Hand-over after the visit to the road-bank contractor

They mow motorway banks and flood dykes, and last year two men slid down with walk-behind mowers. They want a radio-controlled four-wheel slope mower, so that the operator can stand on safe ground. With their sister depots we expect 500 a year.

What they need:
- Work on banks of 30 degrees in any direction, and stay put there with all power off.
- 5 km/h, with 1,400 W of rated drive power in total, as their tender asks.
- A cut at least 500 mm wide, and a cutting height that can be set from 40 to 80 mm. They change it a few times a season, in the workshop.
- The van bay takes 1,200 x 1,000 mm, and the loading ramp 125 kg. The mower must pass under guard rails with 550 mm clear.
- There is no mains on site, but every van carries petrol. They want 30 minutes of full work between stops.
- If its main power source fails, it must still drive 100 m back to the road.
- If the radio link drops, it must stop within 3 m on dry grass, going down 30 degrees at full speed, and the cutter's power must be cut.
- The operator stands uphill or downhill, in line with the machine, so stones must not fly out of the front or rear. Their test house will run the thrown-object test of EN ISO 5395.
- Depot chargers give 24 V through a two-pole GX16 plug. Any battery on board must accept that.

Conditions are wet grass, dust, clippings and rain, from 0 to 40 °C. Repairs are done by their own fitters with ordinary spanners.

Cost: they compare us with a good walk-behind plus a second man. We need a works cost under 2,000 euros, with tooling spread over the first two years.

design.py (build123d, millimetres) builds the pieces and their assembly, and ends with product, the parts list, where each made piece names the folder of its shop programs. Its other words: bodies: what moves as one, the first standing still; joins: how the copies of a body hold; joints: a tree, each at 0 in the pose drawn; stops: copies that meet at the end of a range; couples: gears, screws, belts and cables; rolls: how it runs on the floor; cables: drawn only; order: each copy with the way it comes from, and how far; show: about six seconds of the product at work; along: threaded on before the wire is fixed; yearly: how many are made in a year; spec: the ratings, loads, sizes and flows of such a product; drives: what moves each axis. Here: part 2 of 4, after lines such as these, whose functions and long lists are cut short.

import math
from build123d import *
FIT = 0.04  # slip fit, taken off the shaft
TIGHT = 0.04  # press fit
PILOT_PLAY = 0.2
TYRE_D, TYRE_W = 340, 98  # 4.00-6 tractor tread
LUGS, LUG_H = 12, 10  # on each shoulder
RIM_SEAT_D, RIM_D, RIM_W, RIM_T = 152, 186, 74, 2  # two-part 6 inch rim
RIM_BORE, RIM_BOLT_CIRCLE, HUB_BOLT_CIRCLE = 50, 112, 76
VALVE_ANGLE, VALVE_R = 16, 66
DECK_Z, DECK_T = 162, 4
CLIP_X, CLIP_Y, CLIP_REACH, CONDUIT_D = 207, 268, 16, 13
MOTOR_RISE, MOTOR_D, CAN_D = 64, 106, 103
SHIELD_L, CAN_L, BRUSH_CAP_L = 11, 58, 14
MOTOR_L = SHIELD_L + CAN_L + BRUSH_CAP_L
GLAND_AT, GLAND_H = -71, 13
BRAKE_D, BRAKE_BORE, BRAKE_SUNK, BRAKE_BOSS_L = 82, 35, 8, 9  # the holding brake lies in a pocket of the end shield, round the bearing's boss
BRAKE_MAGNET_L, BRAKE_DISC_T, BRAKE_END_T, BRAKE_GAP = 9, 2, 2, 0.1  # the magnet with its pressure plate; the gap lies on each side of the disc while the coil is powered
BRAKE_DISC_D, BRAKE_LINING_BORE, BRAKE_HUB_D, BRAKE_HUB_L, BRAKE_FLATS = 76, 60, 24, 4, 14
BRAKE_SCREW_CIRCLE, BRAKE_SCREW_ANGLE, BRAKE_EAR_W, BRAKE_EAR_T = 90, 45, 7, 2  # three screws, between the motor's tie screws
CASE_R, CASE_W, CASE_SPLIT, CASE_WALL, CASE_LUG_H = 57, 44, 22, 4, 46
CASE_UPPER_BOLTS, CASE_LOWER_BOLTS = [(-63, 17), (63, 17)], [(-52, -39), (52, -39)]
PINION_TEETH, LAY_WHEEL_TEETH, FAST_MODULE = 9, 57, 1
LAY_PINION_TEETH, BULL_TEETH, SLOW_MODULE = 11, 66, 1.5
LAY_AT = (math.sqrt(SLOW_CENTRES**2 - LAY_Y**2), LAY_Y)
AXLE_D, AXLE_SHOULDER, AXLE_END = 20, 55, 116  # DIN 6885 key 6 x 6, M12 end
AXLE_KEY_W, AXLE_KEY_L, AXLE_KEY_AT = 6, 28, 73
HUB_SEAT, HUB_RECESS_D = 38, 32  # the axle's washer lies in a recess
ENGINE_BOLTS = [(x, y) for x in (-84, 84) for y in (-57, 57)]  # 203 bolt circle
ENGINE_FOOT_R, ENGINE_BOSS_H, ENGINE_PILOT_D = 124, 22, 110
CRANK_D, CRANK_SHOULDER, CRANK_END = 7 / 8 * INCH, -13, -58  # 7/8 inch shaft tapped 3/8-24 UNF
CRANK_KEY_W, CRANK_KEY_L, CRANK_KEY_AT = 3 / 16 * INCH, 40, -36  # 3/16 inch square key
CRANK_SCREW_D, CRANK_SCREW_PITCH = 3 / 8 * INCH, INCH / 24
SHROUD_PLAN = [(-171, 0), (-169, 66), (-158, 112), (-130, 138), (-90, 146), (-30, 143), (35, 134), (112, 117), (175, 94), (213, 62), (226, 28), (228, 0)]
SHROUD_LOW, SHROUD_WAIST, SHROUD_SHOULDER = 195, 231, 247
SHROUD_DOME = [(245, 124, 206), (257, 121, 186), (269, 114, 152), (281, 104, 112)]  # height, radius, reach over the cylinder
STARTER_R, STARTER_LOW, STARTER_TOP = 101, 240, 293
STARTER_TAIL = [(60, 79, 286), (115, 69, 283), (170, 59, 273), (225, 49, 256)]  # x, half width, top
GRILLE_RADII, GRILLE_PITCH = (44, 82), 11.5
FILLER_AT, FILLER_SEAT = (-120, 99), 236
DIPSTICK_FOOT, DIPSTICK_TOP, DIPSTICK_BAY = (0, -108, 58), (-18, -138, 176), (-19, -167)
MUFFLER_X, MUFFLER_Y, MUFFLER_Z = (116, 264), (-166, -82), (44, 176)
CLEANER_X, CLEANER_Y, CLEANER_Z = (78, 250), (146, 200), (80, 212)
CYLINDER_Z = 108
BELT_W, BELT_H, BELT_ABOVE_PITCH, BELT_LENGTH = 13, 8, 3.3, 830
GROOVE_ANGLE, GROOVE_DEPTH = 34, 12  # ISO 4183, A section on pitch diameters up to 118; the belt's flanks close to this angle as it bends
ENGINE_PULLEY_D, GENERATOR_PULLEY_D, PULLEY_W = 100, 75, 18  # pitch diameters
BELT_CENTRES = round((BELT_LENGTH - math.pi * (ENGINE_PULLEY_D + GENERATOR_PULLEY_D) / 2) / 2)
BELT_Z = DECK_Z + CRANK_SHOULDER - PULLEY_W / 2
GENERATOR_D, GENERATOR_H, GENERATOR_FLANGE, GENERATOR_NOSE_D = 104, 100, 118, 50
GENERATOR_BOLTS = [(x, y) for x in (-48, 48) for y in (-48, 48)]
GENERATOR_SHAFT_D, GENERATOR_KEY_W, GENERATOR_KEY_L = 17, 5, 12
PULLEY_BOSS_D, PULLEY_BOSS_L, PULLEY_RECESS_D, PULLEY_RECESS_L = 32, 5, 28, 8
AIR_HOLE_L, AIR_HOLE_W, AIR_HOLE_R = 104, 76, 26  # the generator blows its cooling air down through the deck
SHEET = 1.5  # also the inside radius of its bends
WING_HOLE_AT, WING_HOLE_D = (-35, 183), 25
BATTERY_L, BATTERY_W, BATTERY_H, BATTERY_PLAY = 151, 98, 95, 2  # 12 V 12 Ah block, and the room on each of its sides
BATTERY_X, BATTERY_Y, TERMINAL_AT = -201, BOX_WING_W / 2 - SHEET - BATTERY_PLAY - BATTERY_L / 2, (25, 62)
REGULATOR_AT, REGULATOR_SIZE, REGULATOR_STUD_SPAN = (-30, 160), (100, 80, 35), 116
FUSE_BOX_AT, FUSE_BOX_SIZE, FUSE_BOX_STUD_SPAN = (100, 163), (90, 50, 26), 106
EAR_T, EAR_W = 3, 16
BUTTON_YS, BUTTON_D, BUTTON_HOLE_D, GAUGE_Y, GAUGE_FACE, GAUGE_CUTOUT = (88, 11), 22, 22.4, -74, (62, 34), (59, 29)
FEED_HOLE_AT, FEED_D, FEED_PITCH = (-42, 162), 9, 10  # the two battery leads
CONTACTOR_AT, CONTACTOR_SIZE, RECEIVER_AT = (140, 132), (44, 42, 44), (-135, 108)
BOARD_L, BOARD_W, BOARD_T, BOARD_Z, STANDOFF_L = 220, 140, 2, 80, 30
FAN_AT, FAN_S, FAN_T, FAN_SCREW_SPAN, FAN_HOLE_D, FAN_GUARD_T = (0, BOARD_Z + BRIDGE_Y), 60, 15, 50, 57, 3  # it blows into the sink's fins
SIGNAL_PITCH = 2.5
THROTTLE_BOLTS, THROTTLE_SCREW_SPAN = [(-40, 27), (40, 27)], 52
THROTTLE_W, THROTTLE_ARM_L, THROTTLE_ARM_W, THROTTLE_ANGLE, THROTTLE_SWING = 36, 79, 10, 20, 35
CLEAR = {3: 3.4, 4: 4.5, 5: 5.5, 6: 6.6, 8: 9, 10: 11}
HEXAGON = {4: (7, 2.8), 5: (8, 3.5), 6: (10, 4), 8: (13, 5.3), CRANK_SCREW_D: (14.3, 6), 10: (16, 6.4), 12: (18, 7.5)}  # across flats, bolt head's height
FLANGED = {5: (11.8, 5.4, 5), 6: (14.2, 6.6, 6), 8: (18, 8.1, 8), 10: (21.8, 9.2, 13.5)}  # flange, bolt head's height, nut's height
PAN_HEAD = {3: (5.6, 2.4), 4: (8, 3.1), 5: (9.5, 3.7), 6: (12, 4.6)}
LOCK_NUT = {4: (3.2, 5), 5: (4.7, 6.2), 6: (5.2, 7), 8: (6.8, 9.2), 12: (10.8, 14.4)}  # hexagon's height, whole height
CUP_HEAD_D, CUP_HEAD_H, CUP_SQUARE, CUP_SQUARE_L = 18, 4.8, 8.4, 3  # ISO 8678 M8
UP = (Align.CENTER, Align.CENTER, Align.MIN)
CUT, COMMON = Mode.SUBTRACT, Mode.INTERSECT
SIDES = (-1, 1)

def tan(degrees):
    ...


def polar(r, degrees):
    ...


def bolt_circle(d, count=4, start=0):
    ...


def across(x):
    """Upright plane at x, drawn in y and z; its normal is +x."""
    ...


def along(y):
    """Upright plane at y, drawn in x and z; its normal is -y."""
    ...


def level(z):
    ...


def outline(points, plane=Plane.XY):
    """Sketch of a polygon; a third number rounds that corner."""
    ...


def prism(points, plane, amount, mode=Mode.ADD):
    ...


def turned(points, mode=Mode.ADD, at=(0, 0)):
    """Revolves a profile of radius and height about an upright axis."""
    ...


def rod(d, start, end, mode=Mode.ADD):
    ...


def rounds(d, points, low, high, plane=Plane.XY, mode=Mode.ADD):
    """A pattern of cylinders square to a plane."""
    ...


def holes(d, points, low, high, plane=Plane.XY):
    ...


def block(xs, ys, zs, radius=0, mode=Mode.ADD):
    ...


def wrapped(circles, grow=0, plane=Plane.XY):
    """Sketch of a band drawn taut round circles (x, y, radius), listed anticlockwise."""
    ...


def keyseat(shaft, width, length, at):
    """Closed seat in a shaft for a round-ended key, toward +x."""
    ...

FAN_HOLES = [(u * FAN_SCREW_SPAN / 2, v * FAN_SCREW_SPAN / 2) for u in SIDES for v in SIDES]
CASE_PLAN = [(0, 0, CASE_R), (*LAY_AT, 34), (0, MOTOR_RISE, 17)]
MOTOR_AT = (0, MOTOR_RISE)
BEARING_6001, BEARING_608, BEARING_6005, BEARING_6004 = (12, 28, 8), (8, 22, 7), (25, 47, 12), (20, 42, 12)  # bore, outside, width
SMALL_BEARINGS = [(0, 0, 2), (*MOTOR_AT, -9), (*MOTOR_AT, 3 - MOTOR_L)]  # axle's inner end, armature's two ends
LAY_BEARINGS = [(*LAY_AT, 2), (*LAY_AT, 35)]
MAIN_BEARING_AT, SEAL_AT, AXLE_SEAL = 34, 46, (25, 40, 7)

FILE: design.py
ARMATURE_SHOULDER_D, ARMATURE_SHOULDER_AT, WINDING_AT = 16, -9.1, -15
BRAKE_SCREWS = bolt_circle(BRAKE_SCREW_CIRCLE, 3, BRAKE_SCREW_ANGLE)
BRAKE_THREADS, BRAKE_THREAD_L = [(x, MOTOR_RISE + y) for x, y in BRAKE_SCREWS], 7.5
BRAKE_BACK = BRAKE_SUNK - SHIELD_L - PILOT_PLAY  # it seats on its ears, clear of the pocket's floor
BRAKE_DISC_AT = BRAKE_BACK - BRAKE_MAGNET_L - BRAKE_GAP - BRAKE_DISC_T / 2
BRAKE_END = BRAKE_DISC_AT - BRAKE_DISC_T / 2 - BRAKE_GAP - BRAKE_END_T


def make_gear_case():
    """The inner half, cast in one with the motor's end shield."""
    with BuildPart() as case:
        extrude(wrapped(CASE_PLAN), CASE_SPLIT, dir=(0, 0, 1))
        rounds(18, CASE_UPPER_BOLTS + CASE_LOWER_BOLTS, 0, CASE_SPLIT)
        extrude(wrapped(CASE_PLAN, -CASE_WALL, level(CASE_WALL)), CASE_SPLIT, dir=(0, 0, 1), mode=CUT)
        turned([(0, 0), (MOTOR_D / 2, 0, 3), (MOTOR_D / 2, -SHIELD_L), (0, -SHIELD_L)], at=MOTOR_AT)
        rounds(36, [(0, 0)], 0, 10)
        rounds(29, [LAY_AT], 0, 9)
        for (x, y, z), (_, outside, width) in ((SMALL_BEARINGS[0], BEARING_6001), (LAY_BEARINGS[0], BEARING_608)):
            holes(outside, [(x, y)], z, z + width)
        holes(BEARING_6001[1], [MOTOR_AT], -SHIELD_L, -1)
        holes(14, [MOTOR_AT], -1, CASE_WALL)
        boss, pocket, floor = BRAKE_BORE / 2 - 0.5, (BRAKE_D + PILOT_PLAY) / 2, BRAKE_SUNK - SHIELD_L
        turned([(0, -SHIELD_L), (pocket + 0.5, -SHIELD_L), (pocket, 0.5 - SHIELD_L), (pocket, floor), (boss, floor), (boss, -BRAKE_BOSS_L), (0, -BRAKE_BOSS_L)], CUT, MOTOR_AT)  # the brake's pocket
        holes(3, BRAKE_THREADS, -SHIELD_L, BRAKE_THREAD_L - SHIELD_L)
        holes(8.5, CASE_UPPER_BOLTS + CASE_LOWER_BOLTS, 0, CASE_SPLIT)
    return case.part


def make_gear_cover():
    with BuildPart() as cover:
        extrude(wrapped(CASE_PLAN, 0, level(CASE_SPLIT)), CASE_W - CASE_SPLIT, dir=(0, 0, 1))
        chamfer(cover.edges().group_by(Axis.Z)[-1], 2)
        chamfer(cover.edges().group_by(Axis.Z)[0], 0.8)
        rounds(18, CASE_UPPER_BOLTS + CASE_LOWER_BOLTS, CASE_SPLIT, CASE_LUG_H)
        extrude(wrapped(CASE_PLAN, -CASE_WALL, level(CASE_SPLIT)), CASE_W - CASE_SPLIT - CASE_WALL, dir=(0, 0, 1), mode=CUT)
        rounds(56, [(0, 0)], MAIN_BEARING_AT, SEAL_AT + AXLE_SEAL[2])
        rounds(27, [LAY_AT], LAY_BEARINGS[1][2], CASE_W)
        for angle in range(30, 360, 60):  # ribs that brace the axle's bearing
            prism([(26, CASE_W - 1), (CASE_R - 4, CASE_W - 1), (26, SEAL_AT + AXLE_SEAL[2] - 1)], Plane.XZ.rotated((0, 0, angle)).offset(-1.5), 3)
        holes(BEARING_6005[1], [(0, 0)], MAIN_BEARING_AT, SEAL_AT)
        holes(AXLE_SEAL[1], [(0, 0)], SEAL_AT, AXLE_SHOULDER)
        holes(BEARING_608[1], [LAY_AT], CASE_SPLIT, LAY_BEARINGS[1][2] + BEARING_608[2])
        holes(8.5, CASE_UPPER_BOLTS + CASE_LOWER_BOLTS, CASE_SPLIT, CASE_LUG_H)
    return cover.part


def make_motor_can():
    """Steel can with four magnets, and the lead's gland on top; origin on the motor's axis."""
    with BuildPart() as can:
        rounds(CAN_D, [(0, 0)], -SHIELD_L - CAN_L, -SHIELD_L)
        holes(CAN_D - 6, [(0, 0)], -SHIELD_L - CAN_L, -SHIELD_L)
        with BuildSketch(level(-58)):
            Circle(CAN_D / 2 - 2)
            Circle(37, mode=CUT)
            Rectangle(CAN_D, 14, mode=CUT)
            Rectangle(14, CAN_D, mode=CUT)
        extrude(amount=40)
        block((-7, 7), (MOTOR_D / 2 + 0.2, MOTOR_D / 2 + GLAND_H), (GLAND_AT - 7, GLAND_AT + 7), 3)
        block((-4, 4), (CAN_D / 2 - 2, MOTOR_D / 2 + 4), (GLAND_AT + 2.5, GLAND_AT + 6))
    return can.part


def make_brush_cap():
    """Ribbed end shield with four brush boxes and the heads of the tie screws."""
    face, inner = -MOTOR_L, -SHIELD_L - CAN_L
    with BuildPart() as cap:
        turned([(0, face - 3), (14, face - 3), (16, face), (33, face), (33.5, face - 1.5), (35.5, face - 1.5), (36, face), (MOTOR_D / 2 - 1, face, 3), (MOTOR_D / 2 - 1, inner - 3), (MOTOR_D / 2, inner - 3),
                (MOTOR_D / 2, inner), (48, inner), (48, face + 3), (18, face + 3), (18, face + 11), (14, face + 11), (14, face + 3), (0, face + 3)])
        with Locations((0, 0, face - 1.6)), PolarLocations(28, 8, 22.5):
            Box(28, 2, 2, align=UP)
        with Locations((0, 0, face - 2.5)), PolarLocations(46.5, 4):
            Cylinder(3.5, 3, align=UP)
        with Locations((0, 0, face - 2.5)), PolarLocations(46.5, 4):
            Box(4, 1, 3, mode=CUT)
            Box(1, 4, 3, mode=CUT)
        with Locations((0, 0, face + 12)), PolarLocations(23.2, 4, 45):
            Box(18, 10, 8, align=UP)
        with Locations((0, 0, face + 2)), PolarLocations(28, 4, 45):
            Box(8, 10, 11, align=UP)
    return cap.part


def make_armature():
    # Shaft, commutator, windings, core and pinion
    # All gears are drawn without teeth, at their pitch diameters
    shaft, pinion, shoulder = (BEARING_6001[0] - FIT) / 2, FAST_MODULE * PINION_TEETH / 2 - 0.1, ARMATURE_SHOULDER_D / 2
    with BuildPart() as armature:
        turned([(0, 3.5 - MOTOR_L), (shaft, 3.5 - MOTOR_L), (shaft, 11.1 - MOTOR_L), (8, 11.1 - MOTOR_L), (8, -71), (14, -71), (14, -61), (28, -61, 4), (28, -54), (36, -54), (36, -22), (28, -22), (28, WINDING_AT, 4), (shoulder, WINDING_AT),
                (shoulder, ARMATURE_SHOULDER_AT), (shaft, ARMATURE_SHOULDER_AT), (shaft, 10), (pinion, 10), (pinion, 20), (0, 20)])
        for side in SIDES:  # two flats drive the brake's disc
            block(sorted((side * BRAKE_FLATS / 2, side * shoulder)), (-shoulder, shoulder), (WINDING_AT, ARMATURE_SHOULDER_AT), mode=CUT)
    return armature.part


def make_brake_body():
    # Springs clamp the disc between pressure plate and end plate until the coil pulls the pressure plate back; origin on the motor's axis
    # Magnet, coil, springs and both plates are drawn as one, released
    bore, r, room, lining = BRAKE_BORE / 2, BRAKE_D / 2, BRAKE_DISC_D / 2 + 0.5, BRAKE_LINING_BORE / 2 - 0.5
    pressure_plate, end_plate, ear = BRAKE_BACK - BRAKE_MAGNET_L, BRAKE_END + BRAKE_END_T, -SHIELD_L - BRAKE_EAR_T
    with BuildPart() as body:
        turned([(bore, BRAKE_BACK), (r, BRAKE_BACK), (r, BRAKE_END), (lining, BRAKE_END), (lining, end_plate), (room, end_plate), (room, pressure_plate), (bore, pressure_plate)])
        with Locations((0, 0, ear)), PolarLocations(BRAKE_SCREW_CIRCLE / 2 - 1, len(BRAKE_SCREWS), BRAKE_SCREW_ANGLE):
            Box(BRAKE_EAR_W + 1, BRAKE_EAR_W, BRAKE_EAR_T, align=UP)
        holes(CLEAR[3], BRAKE_SCREWS, ear, -SHIELD_L)
    return body.part


def make_brake_disc():
    # A steel web with a lining on each face; its hub floats on the armature's flats; origin in its middle plane
    hub, lining, r, face, web = BRAKE_HUB_D / 2, BRAKE_LINING_BORE / 2, BRAKE_DISC_D / 2, BRAKE_DISC_T / 2, BRAKE_DISC_T / 4
    with BuildPart() as disc:
        turned([(0, -face), (hub, -face), (hub, -web), (lining, -web), (lining, -face), (r, -face), (r, face), (lining, face), (lining, web), (hub, web), (hub, BRAKE_HUB_L - face), (0, BRAKE_HUB_L - face)])
        with BuildSketch(level(-face)):
            Circle((ARMATURE_SHOULDER_D + FIT) / 2)
            Rectangle(BRAKE_FLATS + FIT, BRAKE_HUB_D, mode=COMMON)
        extrude(amount=BRAKE_HUB_L, mode=CUT)
    return disc.part


def make_lay_shaft():
    # First wheel and second pinion
    shaft, wheel, pinion = (BEARING_608[0] - FIT) / 2, FAST_MODULE * LAY_WHEEL_TEETH / 2 - 0.1, SLOW_MODULE * LAY_PINION_TEETH / 2 - 0.1
    with BuildPart() as lay:
        turned([(0, 2.5), (shaft, 2.5), (shaft, 9.1), (6, 9.1), (6, 12), (wheel, 12), (wheel, 20), (pinion, 20), (pinion, 34), (6, 34), (6, 34.9), (shaft, 34.9), (shaft, 41.5), (0, 41.5)])
    return lay.part


def make_axle():
    # Output shaft with the second wheel
    small, main, seat, wheel = (BEARING_6001[0] - FIT) / 2, (BEARING_6005[0] - FIT) / 2, (AXLE_D - FIT) / 2, SLOW_MODULE * BULL_TEETH / 2 - 0.1
    step = AXLE_SHOULDER + HUB_SEAT - 2
    with BuildPart() as axle:
        turned([(0, 2.5), (small, 2.5), (small, 10.1), (8.5, 10.1), (8.5, 14), (15, 14), (15, 21), (wheel, 21), (wheel, 33), (15, 33), (15, MAIN_BEARING_AT - 0.1), (main, MAIN_BEARING_AT - 0.1), (main, AXLE_SHOULDER),
                (seat, AXLE_SHOULDER), (seat, step - 1), (seat - 1, step), (6, step), (6, AXLE_END - 1), (5, AXLE_END), (0, AXLE_END)])
        keyseat(AXLE_D, AXLE_KEY_W, AXLE_KEY_L, AXLE_KEY_AT)
    return axle.part


def make_bearing(bore, outside, width):
    # A sealed ball bearing, drawn as one ring
    third = (outside - bore) / 8
    face = [(bore / 2, 0), (bore / 2 + third, 0), (bore / 2 + third, 0.4), (outside / 2 - third, 0.4), (outside / 2 - third, 0), (outside / 2, 0)]
    with BuildPart() as bearing:
        turned(face + [(r, width - z) for r, z in face[::-1]])
    return bearing.part


def make_shaft_seal(shaft, outside, width):
    """Its lip is drawn into the shaft."""
    lip, r = shaft / 2 - 0.8, outside / 2
    with BuildPart() as seal:
        turned([(lip, 1.5), (lip + 1.5, 0.5), (lip + 3.2, 0.5), (lip + 3.2, width - 2), (r - 2, width - 2), (r - 2, 0), (r, 0), (r, width), (lip + 1.5, width), (lip + 1.5, 4)])
    return seal.part


# ======== Wheel, bought

def make_tyre():
    """Chevron lugs point toward +x over the top; origin in the middle plane."""
    # The inner tube is left out
    r, w, seat, bead = TYRE_D / 2, TYRE_W / 2, RIM_SEAT_D / 2, RIM_W / 2 - RIM_T
    casing = [(seat + 0.1, bead - 12), (seat + 0.1, bead - 4.5), (seat + 4.5, bead - 0.1), (RIM_D / 2 + 2, bead - 0.1), (106, w - 3, 20), (134, w - 1, 30), (r - 19, w - 13, 20), (r - LUG_H, 12, 40)]
    inside = [(r - LUG_H - 6, 12), (r - 24, w - 18), (132, w - 7), (108, w - 9), (92, bead - 9)]
    envelope = [(128, w - 4), (136, w), (r - 17, w), (r - 5, 30, 40), (r, 9, 50)]
    both = lambda half: half + [(p[0], -p[1], *p[2:]) for p in half[::-1]]
    with BuildPart() as lug:
        prism([(-33, w + 2), (-30, 30), (-8, 14), (-6, 6), (10, -6, 5), (22, 3, 5), (13, 14), (8, 16), (-10, 36), (-11, w + 2)], along(r + 1), 50)
        turned(both(envelope), COMMON)
        for root, tip in (((-24, 153, 46), (-27, 163, 56)), ((-14, 152, 47), (-13, 160, 59))):  # moulding spews
            rod(1.2, root, tip)
    with BuildPart() as tyre:
        turned(both(casing) + [(x, -z) for x, z in inside[::-1]] + inside)
        turned([(r - LUG_H - 2, -4), (r - LUG_H + 2.5, -3), (r - LUG_H + 2.5, 3), (r - LUG_H - 2, 4)])
        for side in SIDES:  # the rim's guard bead, and a ring round the sidewall
            for radius, face in ((100, w - 8.2), (124, w - 0.9)):
                turned([(radius - 2, side * (face - 4)), (radius + 2, side * (face - 4)), (radius + 1.2, side * (face + 0.8)), (radius - 1.2, side * (face + 0.8))])
            for angle in range(0, 360, 360 // LUGS):
                rod(1.2, (*polar(114, angle), side * (w - 6)), (*polar(112, angle + 2), side * (w + 8)))
        other = lug.part.mirror(Plane.XY)
        add([each.rotate(Axis.Z, 360 / LUGS * (k + shift)) for each, shift in ((lug.part, 0), (other, 0.5)) for k in range(LUGS)])
    return tyre.part


def make_rim_half(valve):
    """One pressed dish; origin in the wheel's middle plane."""
    seat, half = RIM_SEAT_D / 2, RIM_W / 2
    with BuildPart() as rim:
        turned([(RIM_BORE / 2, 0), (seat, 0, 11), (seat, half - RIM_T, 4), (RIM_D / 2, half - RIM_T), (RIM_D / 2, half), (seat - RIM_T, half, 4 + RIM_T), (seat - RIM_T, RIM_T, 11 - RIM_T), (RIM_BORE / 2, RIM_T)])
        holes(8.5, bolt_circle(HUB_BOLT_CIRCLE) + bolt_circle(RIM_BOLT_CIRCLE, start=45), 0, RIM_T)
        if valve:
            rod(8, (*polar(seat - 6, VALVE_ANGLE), 15), (*polar(seat + 2, VALVE_ANGLE), 15), CUT)
    return rim.part


def make_tyre_valve():
    """The inner tube's bent stem with its cap."""
    knee, tip = (*polar(VALVE_R, VALVE_ANGLE), 15), (*polar(VALVE_R - 2, VALVE_ANGLE - 24), 31)
    with BuildPart() as valve:
        rod(8, (*polar(RIM_SEAT_D / 2 + 3, VALVE_ANGLE), 15), knee)
        for d, outer, inner in ((16, RIM_SEAT_D / 2 + 3, RIM_SEAT_D / 2), (10, RIM_SEAT_D / 2 - RIM_T - 0.2, RIM_SEAT_D / 2 - RIM_T - 2.5)):  # foot and ring nut
            rod(d, (*polar(outer, VALVE_ANGLE), 15), (*polar(inner, VALVE_ANGLE), 15))
        with Locations(knee):
            Sphere(4.6)
        rod(8.6, knee, tip)
    return valve.part


# ======== Engine, bought

def shroud_ring(inset):
    """Points round the shroud's plan."""
    middle, reach, width = (SHROUD_PLAN[0][0] + SHROUD_PLAN[-1][0]) / 2, (SHROUD_PLAN[-1][0] - SHROUD_PLAN[0][0]) / 2, max(y for _, y in SHROUD_PLAN)
    return [(middle + (x - middle) * (1 - inset / reach), y * (1 - inset / width)) for x, y in [(x, -y) for x, y in SHROUD_PLAN] + SHROUD_PLAN[-2:0:-1]]


def shroud_section(z, inset):
    ring = shroud_ring(0)
    lengths = [math.dist(a, b) for a, b in zip(ring, ring[1:] + ring[:1])]
    return Face(Wire([Edge.make_spline([(x, y, z) for x, y in shroud_ring(inset)], periodic=True, parameters=[sum(lengths[:k]) for k in range(len(ring) + 1)])]))


def dome_section(z, radius, reach):
    """An egg: round behind the crankshaft, drawn out over the cylinder."""
    ring = [polar(1, 180 + 22.5 * k) for k in range(16)]
    points = [(x * (radius + (reach - radius) * max(x, 0) ** 1.5), y * radius, z) for x, y in ring]
    return Face(Wire([Edge.make_spline(points, periodic=True, parameters=list(range(17)))]))


STARTER_PULL = Plane((-93, -44, 286), x_dir=(0.2, -0.88, -0.43), z_dir=Vector(0.2, -0.88, -0.43).cross(Vector(-0.35, -0.47, 0.81)))
TAIL_PLAN = [(STARTER_TAIL[0][0], -STARTER_TAIL[0][1]), (STARTER_TAIL[-1][0] + 11, 2 - STARTER_TAIL[-1][1]), (STARTER_TAIL[-1][0] + 11, STARTER_TAIL[-1][1] - 2), STARTER_TAIL[0][:2]]
TAIL_LOW = 222


def make_engine_shroud():
    with BuildPart() as shroud:
        loft([shroud_section(SHROUD_LOW, 0), shroud_section(SHROUD_WAIST, 1.5), shroud_section(SHROUD_SHOULDER, 14)], ruled=True)
        loft([dome_section(*row) for row in SHROUD_DOME])
        holes(2 * STARTER_R + 0.2, [(0, 0)], STARTER_LOW, STARTER_TOP)
        holes(2 * STARTER_R - 8, [(0, 0)], SHROUD_LOW, STARTER_LOW)
        holes(46, [FILLER_AT], SHROUD_LOW, STARTER_TOP)
        prism([(-180, 58), (-100, 58, 30), (-66, 100, 30), (-66, 160), (-180, 160)], level(FILLER_SEAT), 60, CUT)  # the filler's recess
        prism([(-160, -18), (-80, -8), (-55, -70), (-120, -116)], level(250), 50, CUT)  # the starter handle's recess
        prism([(x, y * 1.002) for x, y in TAIL_PLAN], level(TAIL_LOW), 80, CUT)
        holes(84, [DIPSTICK_BAY], SHROUD_LOW, STARTER_TOP)
        with BuildSketch(level(SHROUD_LOW)):
            add(outline(shroud_ring(5)))
            with Locations(DIPSTICK_BAY):
                Circle(46, mode=CUT)
        extrude(amount=SHROUD_WAIST - SHROUD_LOW - 3, mode=CUT)
    return shroud.part


def tail_section(x, half, top):
    return outline([(-half, TAIL_LOW), (half, TAIL_LOW), (half, top - 9), (half - 11, top), (11 - half, top), (-half, top - 9)], across(x))


def make_starter_cover():
    """Honeycomb intake over the recoil starter, and a vented tail over the cylinder."""
    cells = [(GRILLE_PITCH * (i + j / 2), GRILLE_PITCH * j * math.sqrt(0.75)) for i in range(-12, 13) for j in range(-9, 10)]
    with BuildPart() as cover:
        tail = loft([tail_section(*row) for row in STARTER_TAIL])
        x, half, top = STARTER_TAIL[-1]
        loft([tail_section(x, half, top), tail_section(x + 11, half - 2, top - 14)])
        holes(2 * STARTER_R - 1, [(0, 0)], TAIL_LOW, STARTER_LOW)
        turned([(0, STARTER_LOW), (STARTER_R, STARTER_LOW), (STARTER_R, STARTER_TOP - 13), (STARTER_R - 6, STARTER_TOP, 4), (89, STARTER_TOP), (88, STARTER_TOP - 1), (39, STARTER_TOP - 1), (37, STARTER_TOP + 1), (0, STARTER_TOP + 2)])
        field = Solid.extrude(outline([(108, -27), (214, -24, 18), (214, 24, 18), (108, 27)], level(STARTER_TOP)), (0, 0, -50))
        add(field.cut(tail.moved(Pos(0, 0, -2))), mode=CUT)
        for side in SIDES:
            for k in range(4):
                x, near, far = 134 + 16 * k, 30 - 0.5 * k, 52 - 2.6 * k
                prism([(x, side * near), (x + 8, side * near), (x + 3, side * far), (x - 5, side * far)], level(270 - 3.5 * k), 30, CUT)
        holes(11, [(108, -43), (108, 43)], 270, STARTER_TOP)
        cell = Solid.extrude(outline([polar(GRILLE_PITCH / math.sqrt(3) - 1.4, 30 + 60 * k) for k in range(6)], level(STARTER_TOP)), (0, 0, -14))
        add([Pos(*c) * cell for c in cells if GRILLE_RADII[0] < math.hypot(*c) < GRILLE_RADII[1]], mode=CUT)
    return cover.part


def make_starter_handle():
    """T-grip; its stem rests on the starter cover."""
    with BuildPart() as handle:
        prism([(-8, -12), (8, -12), (10, 18, 8), (38, 20, 2), (38, 33, 5), (0, 39, 90), (-38, 33, 5), (-38, 20, 2), (-10, 18, 8)], Plane(STARTER_PULL.origin + STARTER_PULL.y_dir * 8.5, STARTER_PULL.x_dir, -STARTER_PULL.y_dir), 17)
        holes(2 * STARTER_R + 0.1, [(0, 0)], STARTER_LOW, STARTER_TOP + 20)
    return handle.part


def make_crankcase():
    """Sump with its foot, crankcase, finned cylinder, head and carburettor."""
    with BuildPart() as case:
        turned([(0, -11), (22, -11), (24, -5), (ENGINE_PILOT_D / 2 - 0.5, -5), (ENGINE_PILOT_D / 2 - 0.5, 0), (62, 0), (64, 6), (108, 6), (113, 0), (ENGINE_FOOT_R, 0), (ENGINE_FOOT_R, 10), (ENGINE_FOOT_R - 5, 12), (ENGINE_FOOT_R - 7, 8), (92, 14), (84, 46), (0, 46)])
        with Locations((0, 0, 7)), PolarLocations(101, 12, 15):
            Box(38, 3, 12, align=UP)
        rounds(27, ENGINE_BOLTS, 0, ENGINE_BOSS_H)
        with Locations((0, 0, 7)), PolarLocations(110, 12, 15):  # ejector pads on the ribs
            Cylinder(3.5, 13, align=UP)
        for side in SIDES:  # a spare bolt boss, braced to the sump
            boss = (47, side * 99)
            rounds(20, [boss], 0, 20)
            for x, y in ((18, 82), (36, 72), (66, 60)):
                extrude(wrapped([(*boss, 1.5), (x, side * y, 1.5)], 0, level(7)), 12, dir=(0, 0, 1))
            holes(8, [boss], 0, 20)
        prism([(-80, -74, 50), (88, -74, 14), (88, 74, 14), (-80, 74, 50)], level(46), 10)  # the sump's joint
        prism([(-73, -67, 46), (82, -67, 10), (82, 67, 10), (-73, 67, 46)], level(56), 104)
        for side in SIDES:
            sump_bolts = [(-52, side * 60), (22, side * 70), (66, side * 70)]
            rounds(15, sump_bolts, 46, 70)
            with BuildSketch(level(70)), Locations(*sump_bolts):
                RegularPolygon(5, 6, major_radius=False)
            extrude(amount=6)
            block((-6, 50), (side * 68 - 2, side * 68 + 2), (96, 124))
            for x in (-16, 56):
                block((x, x + 3), (side * 68 - 4, side * 68 + 4), (56, 158))
            block((-20, 72), (side * 68 - 3, side * 68 + 3), (84, 87))
        rod(30, (0, -70, 26), (0, -124, 26))  # oil drain
        rod(19, (0, -124, 26), (0, -128, 26))
        prism([(x, 26 + z) for x, z in bolt_circle(15, 6)], along(-128), 9)
        rod(36, Vector(DIPSTICK_FOOT) + (Vector(DIPSTICK_FOOT) - Vector(DIPSTICK_TOP)) * 0.3, DIPSTICK_FOOT)
        rod(84, (80, 0, CYLINDER_Z), (180, 0, CYLINDER_Z))
        with BuildSketch(*[across(x) for x in range(90, 180, 10)]):
            with Locations((0, CYLINDER_Z)):
                RectangleRounded(128, 112, 18)
        extrude(amount=3)
        block((178, 226), (-56, 56), (CYLINDER_Z - 52, CYLINDER_Z + 52), 8)
        block((170, 206), (50, 104), (CYLINDER_Z - 24, CYLINDER_Z + 22), 5)  # carburettor
        rod(40, (188, 80, CYLINDER_Z - 50), (188, 80, CYLINDER_Z - 20))
        rod(30, (200, -50, CYLINDER_Z), (200, -92, CYLINDER_Z))  # exhaust port
        prism([(-92, -100, 30), (96, -100, 30), (96, 100, 30), (-92, 100, 30)], level(158), 4)  # fan back plate
        rounds(16, [(150, -40), (150, 40)], 150, TAIL_LOW)  # posts for the cover
        holes(8.5, ENGINE_BOLTS, 0, ENGINE_BOSS_H)
        holes(25, [(0, 0)], -11, 162)
    return case.part


def make_crankshaft():
    # Crankshaft with its flywheel and fan; the crank and piston are left out
    seat, journal = CRANK_D / 2, (25 - FIT) / 2
    with BuildPart() as crank:
        turned([(0, CRANK_END), (seat - 1, CRANK_END), (seat, CRANK_END + 1), (seat, CRANK_SHOULDER), (journal, CRANK_SHOULDER), (journal, -11.2), (journal, 162.1), (20, 162.1), (20, 168), (84, 168), (84, 198), (30, 198), (30, 232), (0, 232)])
        with Locations((0, 0, 198)), PolarLocations(68, 16):
            Box(30, 2.5, 24, align=UP)
        keyseat(CRANK_D, CRANK_KEY_W, CRANK_KEY_L, CRANK_KEY_AT)
        holes(CRANK_SCREW_D, [(0, 0)], CRANK_END, CRANK_END + 35)
    return crank.part


def make_fuel_tank():
    """1.2 litres, under the rear of the shroud."""
    with BuildPart() as tank:
        prism([(-156, -116, 55), (-66, -116, 6), (-66, -102), (-92, -102), (-92, 102), (-66, 102), (-66, 126, 6), (-156, 126, 50)], level(150), SHROUD_WAIST - 3 - 150)
        rounds(45.8, [FILLER_AT], SHROUD_LOW, FILLER_SEAT + 12)
    return tank.part


def make_fuel_cap():
    with BuildPart() as cap:
        turned([(0, 0), (33, 0), (33, 20, 3), (22, 23), (21, 21.5), (19, 21.5), (18, 24), (0, 25)])
        holes(13, bolt_circle(73, 8, 10), 5, 26)
    return cap.part


def make_dipstick():
    """Filler tube and its cap; origin at the foot."""
    length = math.dist(DIPSTICK_FOOT, DIPSTICK_TOP)
    with BuildPart() as dipstick:
        turned([(0, 0), (19, 0), (19, 4), (15, 6), (15, 11), (12, 13), (13, length - 26), (19, length - 22), (19, length - 6, 3), (0, length - 4)])
        block((-17, 17), (-3, 3), (length - 8, length + 8), 2.5)
    return dipstick.part


SPOUT_SCREWS, GUARD_SCREWS, GUARD_SCREW_SUNK = [(215, 119), (248, 120), (206, 85)], [(175, 108), (198, 64)], 5


def make_muffler():
    """Silencer, with the spout that stands through its guard."""
    face = MUFFLER_Y[0]
    with BuildPart() as muffler:
        block((MUFFLER_X[0] + 10, MUFFLER_X[1] - 10), (face + 8, -92), (MUFFLER_Z[0] + 10, MUFFLER_Z[1] - 10), 12)
        rod(24, (228, face + 10, 92), (228, face - 1, 92))
        prism([(200, 78, 6), (254, 78, 6), (254, 126, 6), (208, 126, 6)], along(face), 1.5)
        with BuildSketch(along(face - 1.5)):
            with Locations((238, 96)):
                SlotOverall(48, 32)
        extrude(amount=15)
        fillet(muffler.edges().group_by(Axis.Y)[0], 12)
        rod(20, (246, face - 6, 96), (264, face - 6, 96), CUT)
        holes(5, SPOUT_SCREWS + GUARD_SCREWS, -14, 2, along(face))
    return muffler.part


def make_muffler_guard():
    (x0, x1), (y0, y1), (z0, z1) = MUFFLER_X, MUFFLER_Y, MUFFLER_Z
    vents = [(x0 + 14 + 16 * i + 8 * (j % 2), z0 + 16 + 13 * j) for j in range(5) for i in range(3 - j // 2)] + [(x1 - 18 - 12 * i, z0 + 12 + 9 * (i % 2)) for i in range(4)]
    with BuildPart() as guard:
        block(MUFFLER_X, (y0, y1 + 20), MUFFLER_Z, 11)
        block((x0 + 1.5, x1 - 1.5), (y0 + 1.5, y1 + 30), (z0 + 1.5, z1 - 1.5), 9.5, CUT)
        block((x0 - 1, x1 + 1), (y1, y1 + 40), (z0 - 1, z1 + 1), mode=CUT)
        block((x0 + 12, x1 - 12), (y0 + 18, y0 + 22), (z1 - 1, z1 + 1.5), 1)  # stiffening bead
        holes(7, vents, -2, 0, along(y0))
        holes(25, [(228, 92)], -2, 0, along(y0))
        holes(5, [(x0 + 36 + 25 * k, y0 + 14.5) for k in range(4)], z1 - 0.7, z1)  # spot welds along the seam
        rounds(24, GUARD_SCREWS, -8, -1, along(y0))
        holes(20, GUARD_SCREWS, -GUARD_SCREW_SUNK, 0, along(y0))
        holes(5, SPOUT_SCREWS + GUARD_SCREWS, -8, 0, along(y0))
    return guard.part


def make_valve_cover():
    with BuildPart() as cover:
        prism([(-50, CYLINDER_Z - 46, 14), (50, CYLINDER_Z - 46, 14), (50, CYLINDER_Z + 46, 14), (-50, CYLINDER_Z + 46, 14)], across(226), 3)
        with BuildSketch(across(229)):
            with Locations((0, CYLINDER_Z)):
                RectangleRounded(92, 84, 14)
            with Locations((0, CYLINDER_Z)), GridLocations(84, 76, 2, 2):
                Circle(13, mode=CUT)
        extrude(amount=26)
        chamfer(cover.edges().group_by(Axis.X)[-1], 5)
        rounds(10, [(y, CYLINDER_Z + z) for y in (-41, 41) for z in (-37, 37)], 0, 6, across(229))
    return cover.part


def make_plug_cap():
    """Spark plug cap and its lead."""
    with BuildPart() as cap:
        rod(17, (217, -56, 148), (217, -79, 148))
        rod(8, (217, -70, 148), (196, -70, 186))
    return cap.part


def make_air_cleaner():
    """Housing and latched cover."""
    (x0, x1), (y0, y1), (z0, z1) = CLEANER_X, CLEANER_Y, CLEANER_Z
    with BuildPart() as cleaner:
        prism([(y0, z0), (y1, z0 + 6, 10), (y1, z1 - 16, 8), (y1 - 18, z1, 8), (y0, z1)], across(x0), x1 - x0)
        prism([(x0, y0 - 5), (x1, y0 - 5), (x1, y1, 14), (x0, y1, 14)], level(z0 - 1), z1, COMMON)
        prism([(x0, z0, 14), (x1, z0, 14), (x1, z1, 20), (x0, z1, 20)], along(y1), y1 - y0, COMMON)
        prism([(x0 - 2, z0 - 1, 16), (x1 + 2, z0 - 1, 16), (x1 + 2, z1 + 2, 22), (x0 - 2, z1 + 2, 22)], along(y0 + 17), 5)  # the seam
        block((x0 + 10, x1 - 6), (104, y0 + 8), (z0 + 4, SHROUD_LOW - 2), 6)
        for x in (x0 + 42, x1 - 44):
            block((x - 13, x + 13), (y0 + 6, y0 + 32), (z1 - 2, z1 + 5), 2)
            for end in SIDES:  # the latch's cheeks
                prism([(y0, z1 - 1), (y0 + 24, z1 - 1), (y0 + 20, z1 + 8), (y0 + 6, z1 + 8)], across(x + end * 14 - 1.5), 3)
        rod(6, (x0 + 42, y0 + 9, z1 + 2), (x1 - 44, y0 + 9, z1 + 2))
        for z in range(z0 + 20, z1 - 20, 16):
            block((x1 - 4, x1 + 3), (y0 + 20, y1 - 16), (z, z + 5))
        block((x0 + 10, x1 - 10), (y0 + 4, y1 - 14), (z0 + 10, z1 - 10), mode=CUT)
        holes(12, [(x0 + 30 * k, y0 + 32) for k in range(1, 5)], z0, z0 + 10)  # the intake
    return cleaner.part


def make_air_filter():
    """Pleated paper in a soft rim, inside the air cleaner."""
    (x0, x1), (y0, _), (z0, z1) = CLEANER_X, CLEANER_Y, CLEANER_Z
    pleats = [(x, y0 + 30 - 16 * (k % 2)) for k, x in enumerate(range(x0 + 18, x1 - 17, 4))]
    with BuildPart() as element:
        block((x0 + 10, x1 - 10), (y0 + 4, y0 + 12), (z0 + 10, z1 - 10), 3)
        prism([(pleats[0][0], y0 + 11), *pleats, (pleats[-1][0], y0 + 11)], level(z0 + 18), z1 - z0 - 36)
    return element.part

# ======== Generator and belt, bought

GENERATOR_SHOULDER = BELT_Z - DECK_Z + PULLEY_W / 2 + PULLEY_BOSS_L
GENERATOR_SHAFT_END = BELT_Z - DECK_Z - PULLEY_W / 2 + PULLEY_RECESS_L + 1
GENERATOR_KEY_AT = (GENERATOR_SHOULDER + GENERATOR_SHAFT_END) / 2
GENERATOR_BEARINGS, GENERATOR_FLANGE_T = (-4, GENERATOR_H - 12), 12
GENERATOR_SPLIT, GENERATOR_BORE, STATOR_STACK, GENERATOR_FAN = GENERATOR_H - 14, GENERATOR_D - 8, (26, 60), (72, 82)
GENERATOR_TIES, GENERATOR_EAR_D, GENERATOR_EAR_H = bolt_circle(114, 4, 22.5), 11, 6


def make_generator_case():
    r, nose = GENERATOR_D / 2, GENERATOR_NOSE_D / 2
    with BuildPart() as case:
        with BuildSketch():
            RectangleRounded(GENERATOR_FLANGE, GENERATOR_FLANGE, 11)
        extrude(amount=GENERATOR_FLANGE_T)
        turned([(0, -6), (nose, -6), (nose, 0), (r, 0), (r, GENERATOR_SPLIT), (0, GENERATOR_SPLIT)])
        rounds(GENERATOR_EAR_D, GENERATOR_TIES, GENERATOR_FLANGE_T, GENERATOR_SPLIT)
        holes(4, GENERATOR_TIES, GENERATOR_SPLIT - 14, GENERATOR_SPLIT)
        holes(GENERATOR_BORE, [(0, 0)], STATOR_STACK[0], GENERATOR_SPLIT)
        holes(GENERATOR_BORE - 4, [(0, 0)], 12, STATOR_STACK[0])
        holes(BEARING_6004[1], [(0, 0)], GENERATOR_BEARINGS[0], 12)
        holes(26, [(0, 0)], -6, 0)
        with BuildSketch():  # the air's way out, between six spokes
            Circle(AIR_HOLE_W / 2)
            Circle(nose + 1, mode=CUT)
            with PolarLocations(nose, 6):
                Rectangle(2 * nose, 6, mode=CUT)
        extrude(amount=GENERATOR_FLANGE_T, mode=CUT)
        holes(CLEAR[8], GENERATOR_BOLTS, 0, GENERATOR_FLANGE_T)
    return case.part


def make_generator_stator():
    """Wound stack, pressed into the case against its shoulder; the air passes between its twelve coils."""
    r, (low, high) = (GENERATOR_BORE + TIGHT) / 2, STATOR_STACK
    with BuildPart() as stator:
        turned([(31, low), (34, low), (34, low - 9, 3), (45, low - 9, 3), (45, low), (r, low), (r, high), (45, high), (45, high + 9, 3), (34, high + 9, 3), (34, high), (31, high)])
        with Locations((0, 0, low - 9)), PolarLocations(36, 12):
            Box(12, 4, high - low + 18, align=UP, mode=CUT)
    return stator.part


def make_generator_cap():
    """Top shield with the air's inlet, its spigot, four ears and the lead's outlet."""
    r, spigot, low = GENERATOR_D / 2, (GENERATOR_BORE - FIT) / 2, GENERATOR_SPLIT
    with BuildPart() as cap:
        turned([(spigot - 2, low - 3), (spigot, low - 3), (spigot, low), (r, low), (r, GENERATOR_H + 3, 5), (0, GENERATOR_H + 3), (0, GENERATOR_H), (21, GENERATOR_H), (21, GENERATOR_BEARINGS[1]),
                (25, GENERATOR_BEARINGS[1]), (25, GENERATOR_H), (spigot - 2, GENERATOR_H)])
        rounds(GENERATOR_EAR_D, GENERATOR_TIES, low, low + GENERATOR_EAR_H)
        holes(CLEAR[4], GENERATOR_TIES, low, low + GENERATOR_EAR_H)
        holes(7, bolt_circle(62, 18) + bolt_circle(82, 24), GENERATOR_H, GENERATOR_H + 3)
        rounds(16, [(0, 0)], GENERATOR_H + 2, GENERATOR_H + 9)
    return cap.part


def make_generator_rotor():
    """Shaft, vented magnet drum, and the fan that drives the box's air down through the machine."""
    seat, journal = (GENERATOR_SHAFT_D - FIT) / 2, (BEARING_6004[0] - FIT) / 2
    low, high = GENERATOR_BEARINGS[0] + BEARING_6004[2] + 0.1, GENERATOR_BEARINGS[1] - 0.1
    with BuildPart() as rotor:
        turned([(0, GENERATOR_SHAFT_END), (seat - 0.5, GENERATOR_SHAFT_END), (seat, GENERATOR_SHAFT_END + 0.5), (seat, GENERATOR_SHOULDER), (journal, GENERATOR_SHOULDER), (journal, low), (12.5, low), (12.5, STATOR_STACK[0]),
                (30, STATOR_STACK[0]), (30, STATOR_STACK[1]), (12.5, STATOR_STACK[1]), (12.5, high), (journal, high), (journal, GENERATOR_H - 1), (0, GENERATOR_H - 1)])
        holes(12, bolt_circle(42, 6), *STATOR_STACK)
        rounds(40, [(0, 0)], *GENERATOR_FAN)
        with Locations((0, 0, sum(GENERATOR_FAN) / 2)), PolarLocations(32, 9):
            Box(27, 1.5, 13, rotation=(50, 0, 0))
        keyseat(GENERATOR_SHAFT_D, GENERATOR_KEY_W, GENERATOR_KEY_L, GENERATOR_KEY_AT)
        holes(6, [(0, 0)], GENERATOR_SHAFT_END, GENERATOR_SHAFT_END + 19)
    return rotor.part


def make_v_belt():
    """Origin on the crankshaft."""
    path = wrapped([(0, 0, ENGINE_PULLEY_D / 2), (-BELT_CENTRES, 0, GENERATOR_PULLEY_D / 2)]).outer_wire()
    low, start, way = BELT_W / 2 - BELT_H * tan(GROOVE_ANGLE / 2), path @ 0, path % 0
    out = way.cross(Vector(0, 0, 1))
    with BuildPart() as belt:
        section = [(BELT_ABOVE_PITCH, -BELT_W / 2), (BELT_ABOVE_PITCH, BELT_W / 2), (BELT_ABOVE_PITCH - BELT_H, low), (BELT_ABOVE_PITCH - BELT_H, -low)]
        sweep(outline(section, Plane(start, x_dir=out * math.copysign(1, out.Y * start.Y), z_dir=way)), path)
    return belt.part


# ======== Throttle control, bought: origin at the pivot, on the bracket's face; z points outward

def make_throttle_housing():
    """Two shells, with a raised, ribbed panel and a ring round the pivot."""
    slot = [Vector(*polar(THROTTLE_ARM_W / 2, -THROTTLE_SWING)), Vector(*polar(70, 90 - THROTTLE_SWING))]
    shape = [(-43, 4, 10), (-38, -26, 12), (12, -45, 16), (41, -32, 10), (44, 6, 12), (24, 28, 16), (-24, 28, 16)]
    with BuildPart() as housing:
        prism(shape, Plane.XY, THROTTLE_W)
        fillet(housing.edges().group_by(Axis.Z)[-1], 5)
        with BuildSketch(level(THROTTLE_W / 2 - 0.5)):  # the seam
            Circle(60)
            add(outline([(0.98 * x, 0.98 * y, r) for x, y, r in shape]), mode=CUT)
        extrude(amount=1, mode=CUT)
        prism([(-29, -8, 4), (-28, -19, 4), (11, -35, 6), (32, -26, 4), (33, -10, 4), (12, 15, 8), (-12, 15, 8)], level(THROTTLE_W), 1)
        rounds(19, [(0, 0)], THROTTLE_W, THROTTLE_W + 2)
        holes(13, [(0, 0)], THROTTLE_W, THROTTLE_W + 2)
        for end in SIDES:  # moulding pockets
            block(sorted((end * 18, end * 40)), (14, 30), (5, 12), mode=CUT)
        rod(11, (36, -22, THROTTLE_W / 2), (50, -22, THROTTLE_W / 2))  # the cable's ferrule
        with BuildSketch(level(THROTTLE_W / 2 - 1.6)):
            Circle(15)
            a, b = slot[0], slot[0] + slot[1]
            Polygon((a.X, a.Y), (b.X, b.Y), (-b.X, b.Y), (-a.X, a.Y), align=None)
        extrude(amount=3.2, mode=CUT)
        holes(8, [(0, 0)], 4, THROTTLE_W)
        holes(5, [(end * THROTTLE_SCREW_SPAN / 2, 0) for end in SIDES], 0, 15)
        for y, start in ((-14, -24), (-20, -16), (-26, -3)):
            block((start, 26), (y - 0.6, y + 0.6), (THROTTLE_W + 0.4, THROTTLE_W + 1), mode=CUT)
    return housing.part


def make_throttle_arm():
    with BuildPart() as arm:
        with BuildSketch(level(THROTTLE_W / 2 - 1.5)):
            Circle(14)
            Rectangle(THROTTLE_ARM_W, THROTTLE_ARM_L - 28, align=(Align.CENTER, Align.MIN))
        extrude(amount=3)
        rounds(8 - FIT, [(0, 0)], 5, THROTTLE_W)
        turned([(0, THROTTLE_W), (6, THROTTLE_W), (6, THROTTLE_W + 1), (0, THROTTLE_W + 2)])
    return arm.part


def make_throttle_grip():
    middle = THROTTLE_W / 2
    with BuildPart() as grip:
        rounds(18, [(0, THROTTLE_ARM_L)], middle - 31, middle + 21)
        prism([(-12, THROTTLE_ARM_L - 34, 3), (12, THROTTLE_ARM_L - 34, 3), (7, THROTTLE_ARM_L), (-7, THROTTLE_ARM_L)], level(middle - 6), 12)
        block((-THROTTLE_ARM_W / 2, THROTTLE_ARM_W / 2), (0, THROTTLE_ARM_L - 28), (middle - 1.5, middle + 1.5), mode=CUT)
        holes(12, [(0, THROTTLE_ARM_L)], middle + 9, middle + 21)
    return grip.part


# ======== Electrics, bought

def make_battery():
    # Screw terminals at the end toward -y
    with BuildPart() as battery:
        with BuildSketch():
            RectangleRounded(BATTERY_W, BATTERY_L, 4)
        extrude(amount=BATTERY_H)
        rounds(12, [(end * TERMINAL_AT[0], -TERMINAL_AT[1]) for end in SIDES], BATTERY_H, BATTERY_H + 6)
    return battery.part


def make_terminal_boot():
    # Rubber cap over a terminal and its lugs; the leads leave at the top and at both sides
    with BuildPart() as boot:
        turned([(5.8, 0), (8.5, 0), (8.5, 13, 2), (4.5, 13), (4.5, 11), (5.8, 11)])
        holes(5, [(0, 3)], -9, 9, Plane.YZ)
    return boot.part


def make_battery_sensor():
    # A Hall-effect ring round the battery's lead, with a thermistor; it tells the regulator the charging current and the battery's warmth
    with BuildPart() as sensor:
        turned([(FEED_D / 2, 0), (12, 0, 1), (12, 10, 1), (FEED_D / 2, 10)])
    return sensor.part


def ears(span):
    """Two lugs for M5 studs."""
    ends = [(end * span / 2, 0) for end in SIDES]
    extrude(wrapped([(*at, EAR_W / 2) for at in ends]), EAR_T, dir=(0, 0, 1))
    holes(CLEAR[5], ends, 0, EAR_T)


def make_regulator():
    # Finned rectifier and regulator
    l, w, h = REGULATOR_SIZE
    with BuildPart() as regulator:
        Box(l, w, h / 2, align=UP)
        with GridLocations(8, 0, 13, 1):
            Box(2.5, w, h, align=UP)
        ears(REGULATOR_STUD_SPAN)
    return regulator.part


FUSE_SLOTS = [(x, 0) for x in (-30, -10, 10, 30)]
STANDARD_FUSE, MAXI_FUSE = ((5.1, 19.1, 12.3), (0.65, 5.25, 6.5), 9.3), ((8.9, 29.2, 21.6), (0.8, 8, 12.7), 16.3)  # ISO 8820-3: body, blade, blades' pitch
FUSE_SUNK = 4


def make_fuse_box():
    # its spring clips are drawn as tight slots
    l, w, h = FUSE_BOX_SIZE
    with BuildPart() as box:
        with BuildSketch():
            RectangleRounded(l, w, 4)
        extrude(amount=h)
        for at, (body, blade, pitch) in zip(FUSE_SLOTS, [STANDARD_FUSE] * 2 + [MAXI_FUSE] * 2):
            with Locations((*at, h)):
                Box(body[0] + 0.4, body[1] + 0.4, 2 * FUSE_SUNK, mode=CUT)
                with GridLocations(0, pitch, 1, 2):
                    Box(blade[0] - TIGHT, blade[1] - TIGHT, 2 * (FUSE_SUNK + blade[2] + 0.5), mode=CUT)
        ears(FUSE_BOX_STUD_SPAN)
    return box.part


def make_blade_fuse(body, blade, pitch):
    with BuildPart() as fuse:
        with Locations((0, 0, -FUSE_SUNK)):
            Box(*body, align=UP)
            with GridLocations(0, pitch, 1, 2):
                Box(*blade[:2], 2 * blade[2])
    return fuse.part


CONTACTOR_STUDS, CONTACTOR_COIL = [(0, -21), (0, -43)], (15, -32)


def make_contactor():
    # It hangs from its tab, with two studs for the load and two blades for the coil; origin at the tab's hole
    w, l, h = CONTACTOR_SIZE
    with BuildPart() as relay:
        block((-8, 8), (-13, 8), (0, 2))
        block((-w / 2, w / 2), (-11 - l, -11), (0, h), 1.5)
        rounds(6, CONTACTOR_STUDS, h, h + 14)
        with Locations((*CONTACTOR_COIL, h)), GridLocations(0, 8, 1, 2):
            Box(6.3, 0.8, 8, align=UP)
        holes(CLEAR[5], [(0, 0)], 0, 2)
    return relay.part


def make_receiver():
    with BuildPart() as receiver:
        with BuildSketch():
            RectangleRounded(44, 26, 2)
        extrude(amount=14)
        block((-22, -12), (-10, 10), (8, 14), mode=CUT)
    return receiver.part


def make_fan_frame():
    # Its open side lies on the wall's hole, and its struts are downstream
    with BuildPart() as frame:
        with BuildSketch():
            RectangleRounded(FAN_S, FAN_S, 4)
            Circle(FAN_HOLE_D / 2, mode=CUT)
        extrude(amount=FAN_T)
        holes(4.3, FAN_HOLES, 0, FAN_T)
        with BuildSketch(level(FAN_T)):
            Circle(13)
            Rectangle(FAN_S - 1, 3)
            Rectangle(3, FAN_S - 1)
        extrude(amount=-2)
        rounds(6, [(0, 0)], 4, FAN_T)
    return frame.part


def make_fan_rotor():
    with BuildPart() as rotor:
        rounds(26, [(0, 0)], 1, FAN_T - 2.2)
        holes(6.1, [(0, 0)], 3.9, FAN_T)
        with Locations((0, 0, FAN_T / 2 - 0.5)), PolarLocations(19.5, 7):
            Box(15, 1.2, 14, rotation=(50, 0, 0))
    return rotor.part


def make_fan_guard():
    # Rings on four spokes keep fingers and clippings out
    with BuildPart() as guard:
        with BuildSketch():
            RectangleRounded(FAN_S, FAN_S, 4)
            for r in (FAN_HOLE_D / 2, FAN_HOLE_D / 2 - 6, FAN_HOLE_D / 2 - 12):
                Circle(r, mode=CUT)
                Circle(r - 4.8)
            Rectangle(FAN_S - 1, 1.5)
            Rectangle(1.5, FAN_S - 1)
        extrude(amount=FAN_GUARD_T)
        holes(4.3, FAN_HOLES, 0, FAN_GUARD_T)
    return guard.part


def make_power_connector(pitch, pin, height):
    # A keyed two-pole socket with its plug pushed home
    l, w, joint = pitch + 1.9 * pin, 1.8 * pin, round(2 * height / 3)
    keyed = lambda g: [(-l / 2 + g, g - w / 2), (l / 2 - 2.5, g - w / 2), (l / 2 - g, 2.5 - w / 2), (l / 2 - g, w / 2 - 2.5), (l / 2 - 2.5, w / 2 - g), (-l / 2 + g, w / 2 - g)]
    with BuildPart() as connector:
        for low, high, groove in ((0, joint, 0), (joint, joint + 1, 0.6), (joint + 1, height, 0)):
            prism(keyed(groove), level(low), high - low)
        rounds(pin - 0.3, [(end * pitch / 2, 0) for end in SIDES], -BOARD_T - 1.5, 0)
    return connector.part


def make_signal_connector(poles):
    # A shrouded header with its plug pushed home
    half = SIGNAL_PITCH * (poles + 1) / 2
    with BuildPart() as connector:
        block((-half, half), (-2.9, 2.9), (0, 7))
        block((0.9 - half, half - 0.9), (-2, 2), (7, 10))
    return connector.part


def make_button_body():
    with BuildPart() as body:
        turned([(0, -30), (10, -30), (10, -16), (BUTTON_D / 2, -16), (BUTTON_D / 2, 0), (12.5, 0), (12.5, 1.4), (11.7, 2.2), (8.6, 2.2), (8.6, -3.3), (0, -3.3)])
        with Locations((0, 0, -37)), GridLocations(5.5, 0, 3, 1):
            Box(0.5, 2.8, 7, align=UP)
    return body.part


def make_button():
    with BuildPart() as button:
        turned([(0, -0.3), (8.5, -0.3), (8.5, 2.5, 0.4), (0, 2.5)])
    return button.part


def make_panel_nut(d, flats):
    with BuildPart() as nut:
        with BuildSketch():
            RegularPolygon(flats / 2, 6, major_radius=False)
            Circle(d / 2, mode=CUT)
        extrude(amount=-3)
    return nut.part


GAUGE_WINDOW = (44, 12, 2)  # length, height, above the middle
GAUGE_GLASS = (48, 16, 2)  # behind the bezel


def make_gauge():
    """Snap-in battery gauge with its two keys."""
    l, w = GAUGE_CUTOUT[0] / 2 - 0.2, GAUGE_CUTOUT[1] / 2 - 0.2
    with BuildPart() as gauge:
        with BuildSketch():
            RectangleRounded(*GAUGE_FACE, 2)
        extrude(amount=2)
        chamfer(gauge.edges().group_by(Axis.Z)[-1], 0.8)
        block((-l, l), (-w, w), (-13, 0))
        for end in SIDES:
            prism([(end * (l - 1), -SHEET - 0.1), (end * (l + 0.7), -SHEET - 0.1), (end * (l - 1), -10)], along(4), 8)
            block(sorted((end * (l - 2.4), end * (l - 1.2))), (-w, w), (-9, 0), mode=CUT)
        with Locations((0, GAUGE_WINDOW[2], 2)):
            Box(*GAUGE_WINDOW[:2], 2, mode=CUT)
        with Locations((0, GAUGE_WINDOW[2])):
            Box(*GAUGE_GLASS, mode=CUT)
        rounds(4.6, [(0, -9.5), (15, -9.5)], 2, 2.8)
    return gauge.part


def make_gauge_display():
    with BuildPart() as display:
        with Locations((0, GAUGE_WINDOW[2])):
            Box(*GAUGE_GLASS)
    return display.part


def make_charging_socket():
    # GX16 panel socket; its flange lies inside the wall
    with BuildPart() as socket:
        turned([(0, -7.5), (8, -7.5), (8, -2.5), (9.5, -2.5), (9.5, 0), (8, 0), (8, 11.5), (6.6, 11.5), (6.6, 0), (0, 0)])
        rounds(2, bolt_circle(7.6, 2), -12, 7)
    return socket.part


def make_socket_cap():
    # Rubber cap, pushed over the charging socket's thread
    with BuildPart() as cap:
        turned([(7.7, 5), (9.7, 5), (9.7, 13.5, 1), (0, 13.5), (0, 11.5), (7.7, 11.5)])
    return cap.part


SLEEVE_D, SLEEVE_L = FEED_D + 3, 7


def make_cable_tie():
    # Drawn tight, it squeezes the grommet's sleeve onto the leads and takes a pull off their terminals
    with BuildPart() as tie:
        with BuildSketch():
            SlotCenterToCenter(FEED_PITCH, SLEEVE_D + 2.2)
            with Locations((0, SLEEVE_D / 2 + 3)):
                Rectangle(8, 6)
            SlotCenterToCenter(FEED_PITCH, SLEEVE_D - 0.6, mode=CUT)
        extrude(amount=4.8)
    return tie.part


def make_grommet(hole, bore):
    """For 1.5 sheet, squeezed in its hole; a bore of 0 closes it."""
    r, lip = hole / 2 + 0.2, hole / 2 + min(2, hole / 8)
    with BuildPart() as grommet:
        turned([(bore / 2, 1.5), (lip, 1.5, 0.7), (lip, 0), (r, 0), (r, -SHEET), (lip, -SHEET), (lip, -SHEET - 1.5, 0.7), (bore / 2, -SHEET - 1.5)])
    return grommet.part


def make_feed_grommet():
    # Two bores, and a sleeve for a tie
    with BuildPart() as grommet:
        add(make_grommet(WING_HOLE_D, 0))
        with BuildSketch(level(-SHEET - 1.5)):
            SlotCenterToCenter(FEED_PITCH, SLEEVE_D)
        extrude(amount=-SLEEVE_L)
        with GridLocations(FEED_PITCH, 0, 2, 1):
            Hole(FEED_D / 2)
    return grommet.part


CLIP_T, CLIP_LINER = 0.8, 1.5
CLIP_Z = CONDUIT_D / 2 + CLIP_LINER + CLIP_T


def make_p_clip():
    """The conduit runs along y; the screw is toward +x."""
    r = CLIP_Z
    with BuildPart() as clip:
        with BuildSketch(along(6)):
            with Locations((0, r)):
                Circle(r)
            Rectangle(CLIP_REACH + 6, 2 * CLIP_T, align=(Align.MIN, Align.MIN))
            with Locations((0, r)):
                Circle(r - CLIP_T, mode=CUT)
        extrude(amount=12)
        fillet(clip.edges().filter_by(Axis.Z).group_by(Axis.X)[-1], 4.8)
        holes(5.3, [(CLIP_REACH, 0)], 0, 2 * CLIP_T)
    return clip.part


def make_clip_liner():
    with BuildPart() as liner:
        rounds(2 * (CLIP_Z - CLIP_T), [(0, CLIP_Z)], -7, 7, Plane.XZ)
        for low in (-7.5, 6):
            rounds(2 * CLIP_Z - 0.1, [(0, CLIP_Z)], low, low + 1.5, Plane.XZ)
        holes(CONDUIT_D, [(0, CLIP_Z)], -9, 9, Plane.XZ)
    return liner.part


# ======== Fasteners, bought

def hexagon(flats, height):
    extrude(outline([polar(flats / math.sqrt(3), 60 * k) for k in range(6)]), height, dir=(0, 0, 1))
    Cone(0.48 * flats + 1.73 * height, 0.48 * flats, height, align=UP, mode=COMMON)


def shank(d, length):
    turned([(0, 0), (d / 2, 0), (d / 2, 0.6 - length), (d / 2 - 0.6, -length), (0, -length)])


def collar(d, flats):
    turned([(0, 0), (FLANGED[d][0] / 2, 0), (FLANGED[d][0] / 2, 1.1), (flats / 2 - 0.2, 2.2), (0, 2.2)])


def make_hex_bolt(d, length):
    with BuildPart() as bolt:
        hexagon(*HEXAGON[d])
        shank(d, length)
    return bolt.part


def make_flange_bolt(d, length):
    with BuildPart() as bolt:
        hexagon(HEXAGON[d][0], FLANGED[d][1])
        collar(d, HEXAGON[d][0])
        shank(d, length)
    return bolt.part


def make_cup_bolt(length):
    """M8, with a short square neck."""
    with BuildPart() as bolt:
        turned([(0, 0), (CUP_HEAD_D / 2, 0), (CUP_HEAD_D / 2, 1), (CUP_HEAD_D / 4, CUP_HEAD_H, 6), (0, CUP_HEAD_H)])
        shank(8, length)
        with Locations((0, 0, -CUP_SQUARE_L)):
            Box(CUP_SQUARE, CUP_SQUARE, CUP_SQUARE_L, align=UP)
    return bolt.part


def make_pan_screw(d, length):
    head, height = PAN_HEAD[d]
    with BuildPart() as screw:
        turned([(0, 0), (head / 2, 0), (head / 2, 0.45 * height), (0.3 * head, height), (0, height)])
        shank(d, length)
        with Locations((0, 0, height)):
            Box(0.5 * head, 0.12 * head, height, mode=CUT)
            Box(0.12 * head, 0.5 * head, height, mode=CUT)
    return screw.part


def make_lock_nut(d):
    flats, (low, high) = HEXAGON[d][0], LOCK_NUT[d]
    with BuildPart() as nut:
        hexagon(flats, low)
        turned([(0, low), (0.47 * flats, low), (0.4 * flats, high), (0, high)])
        holes(d, [(0, 0)], 0, high)
    return nut.part


def make_flange_nut(d):
    flats, height = HEXAGON[d][0], FLANGED[d][2]
    with BuildPart() as nut:
        hexagon(flats, min(height, d))
        collar(d, flats)
        rounds(0.9 * flats, [(0, 0)], 0, height)
        holes(d, [(0, 0)], 0, height)
    return nut.part


def make_washer(bore, outside, thickness):
    with BuildPart() as washer:
        turned([(bore / 2, 0), (outside / 2, 0), (outside / 2, thickness), (bore / 2, thickness)])
    return washer.part
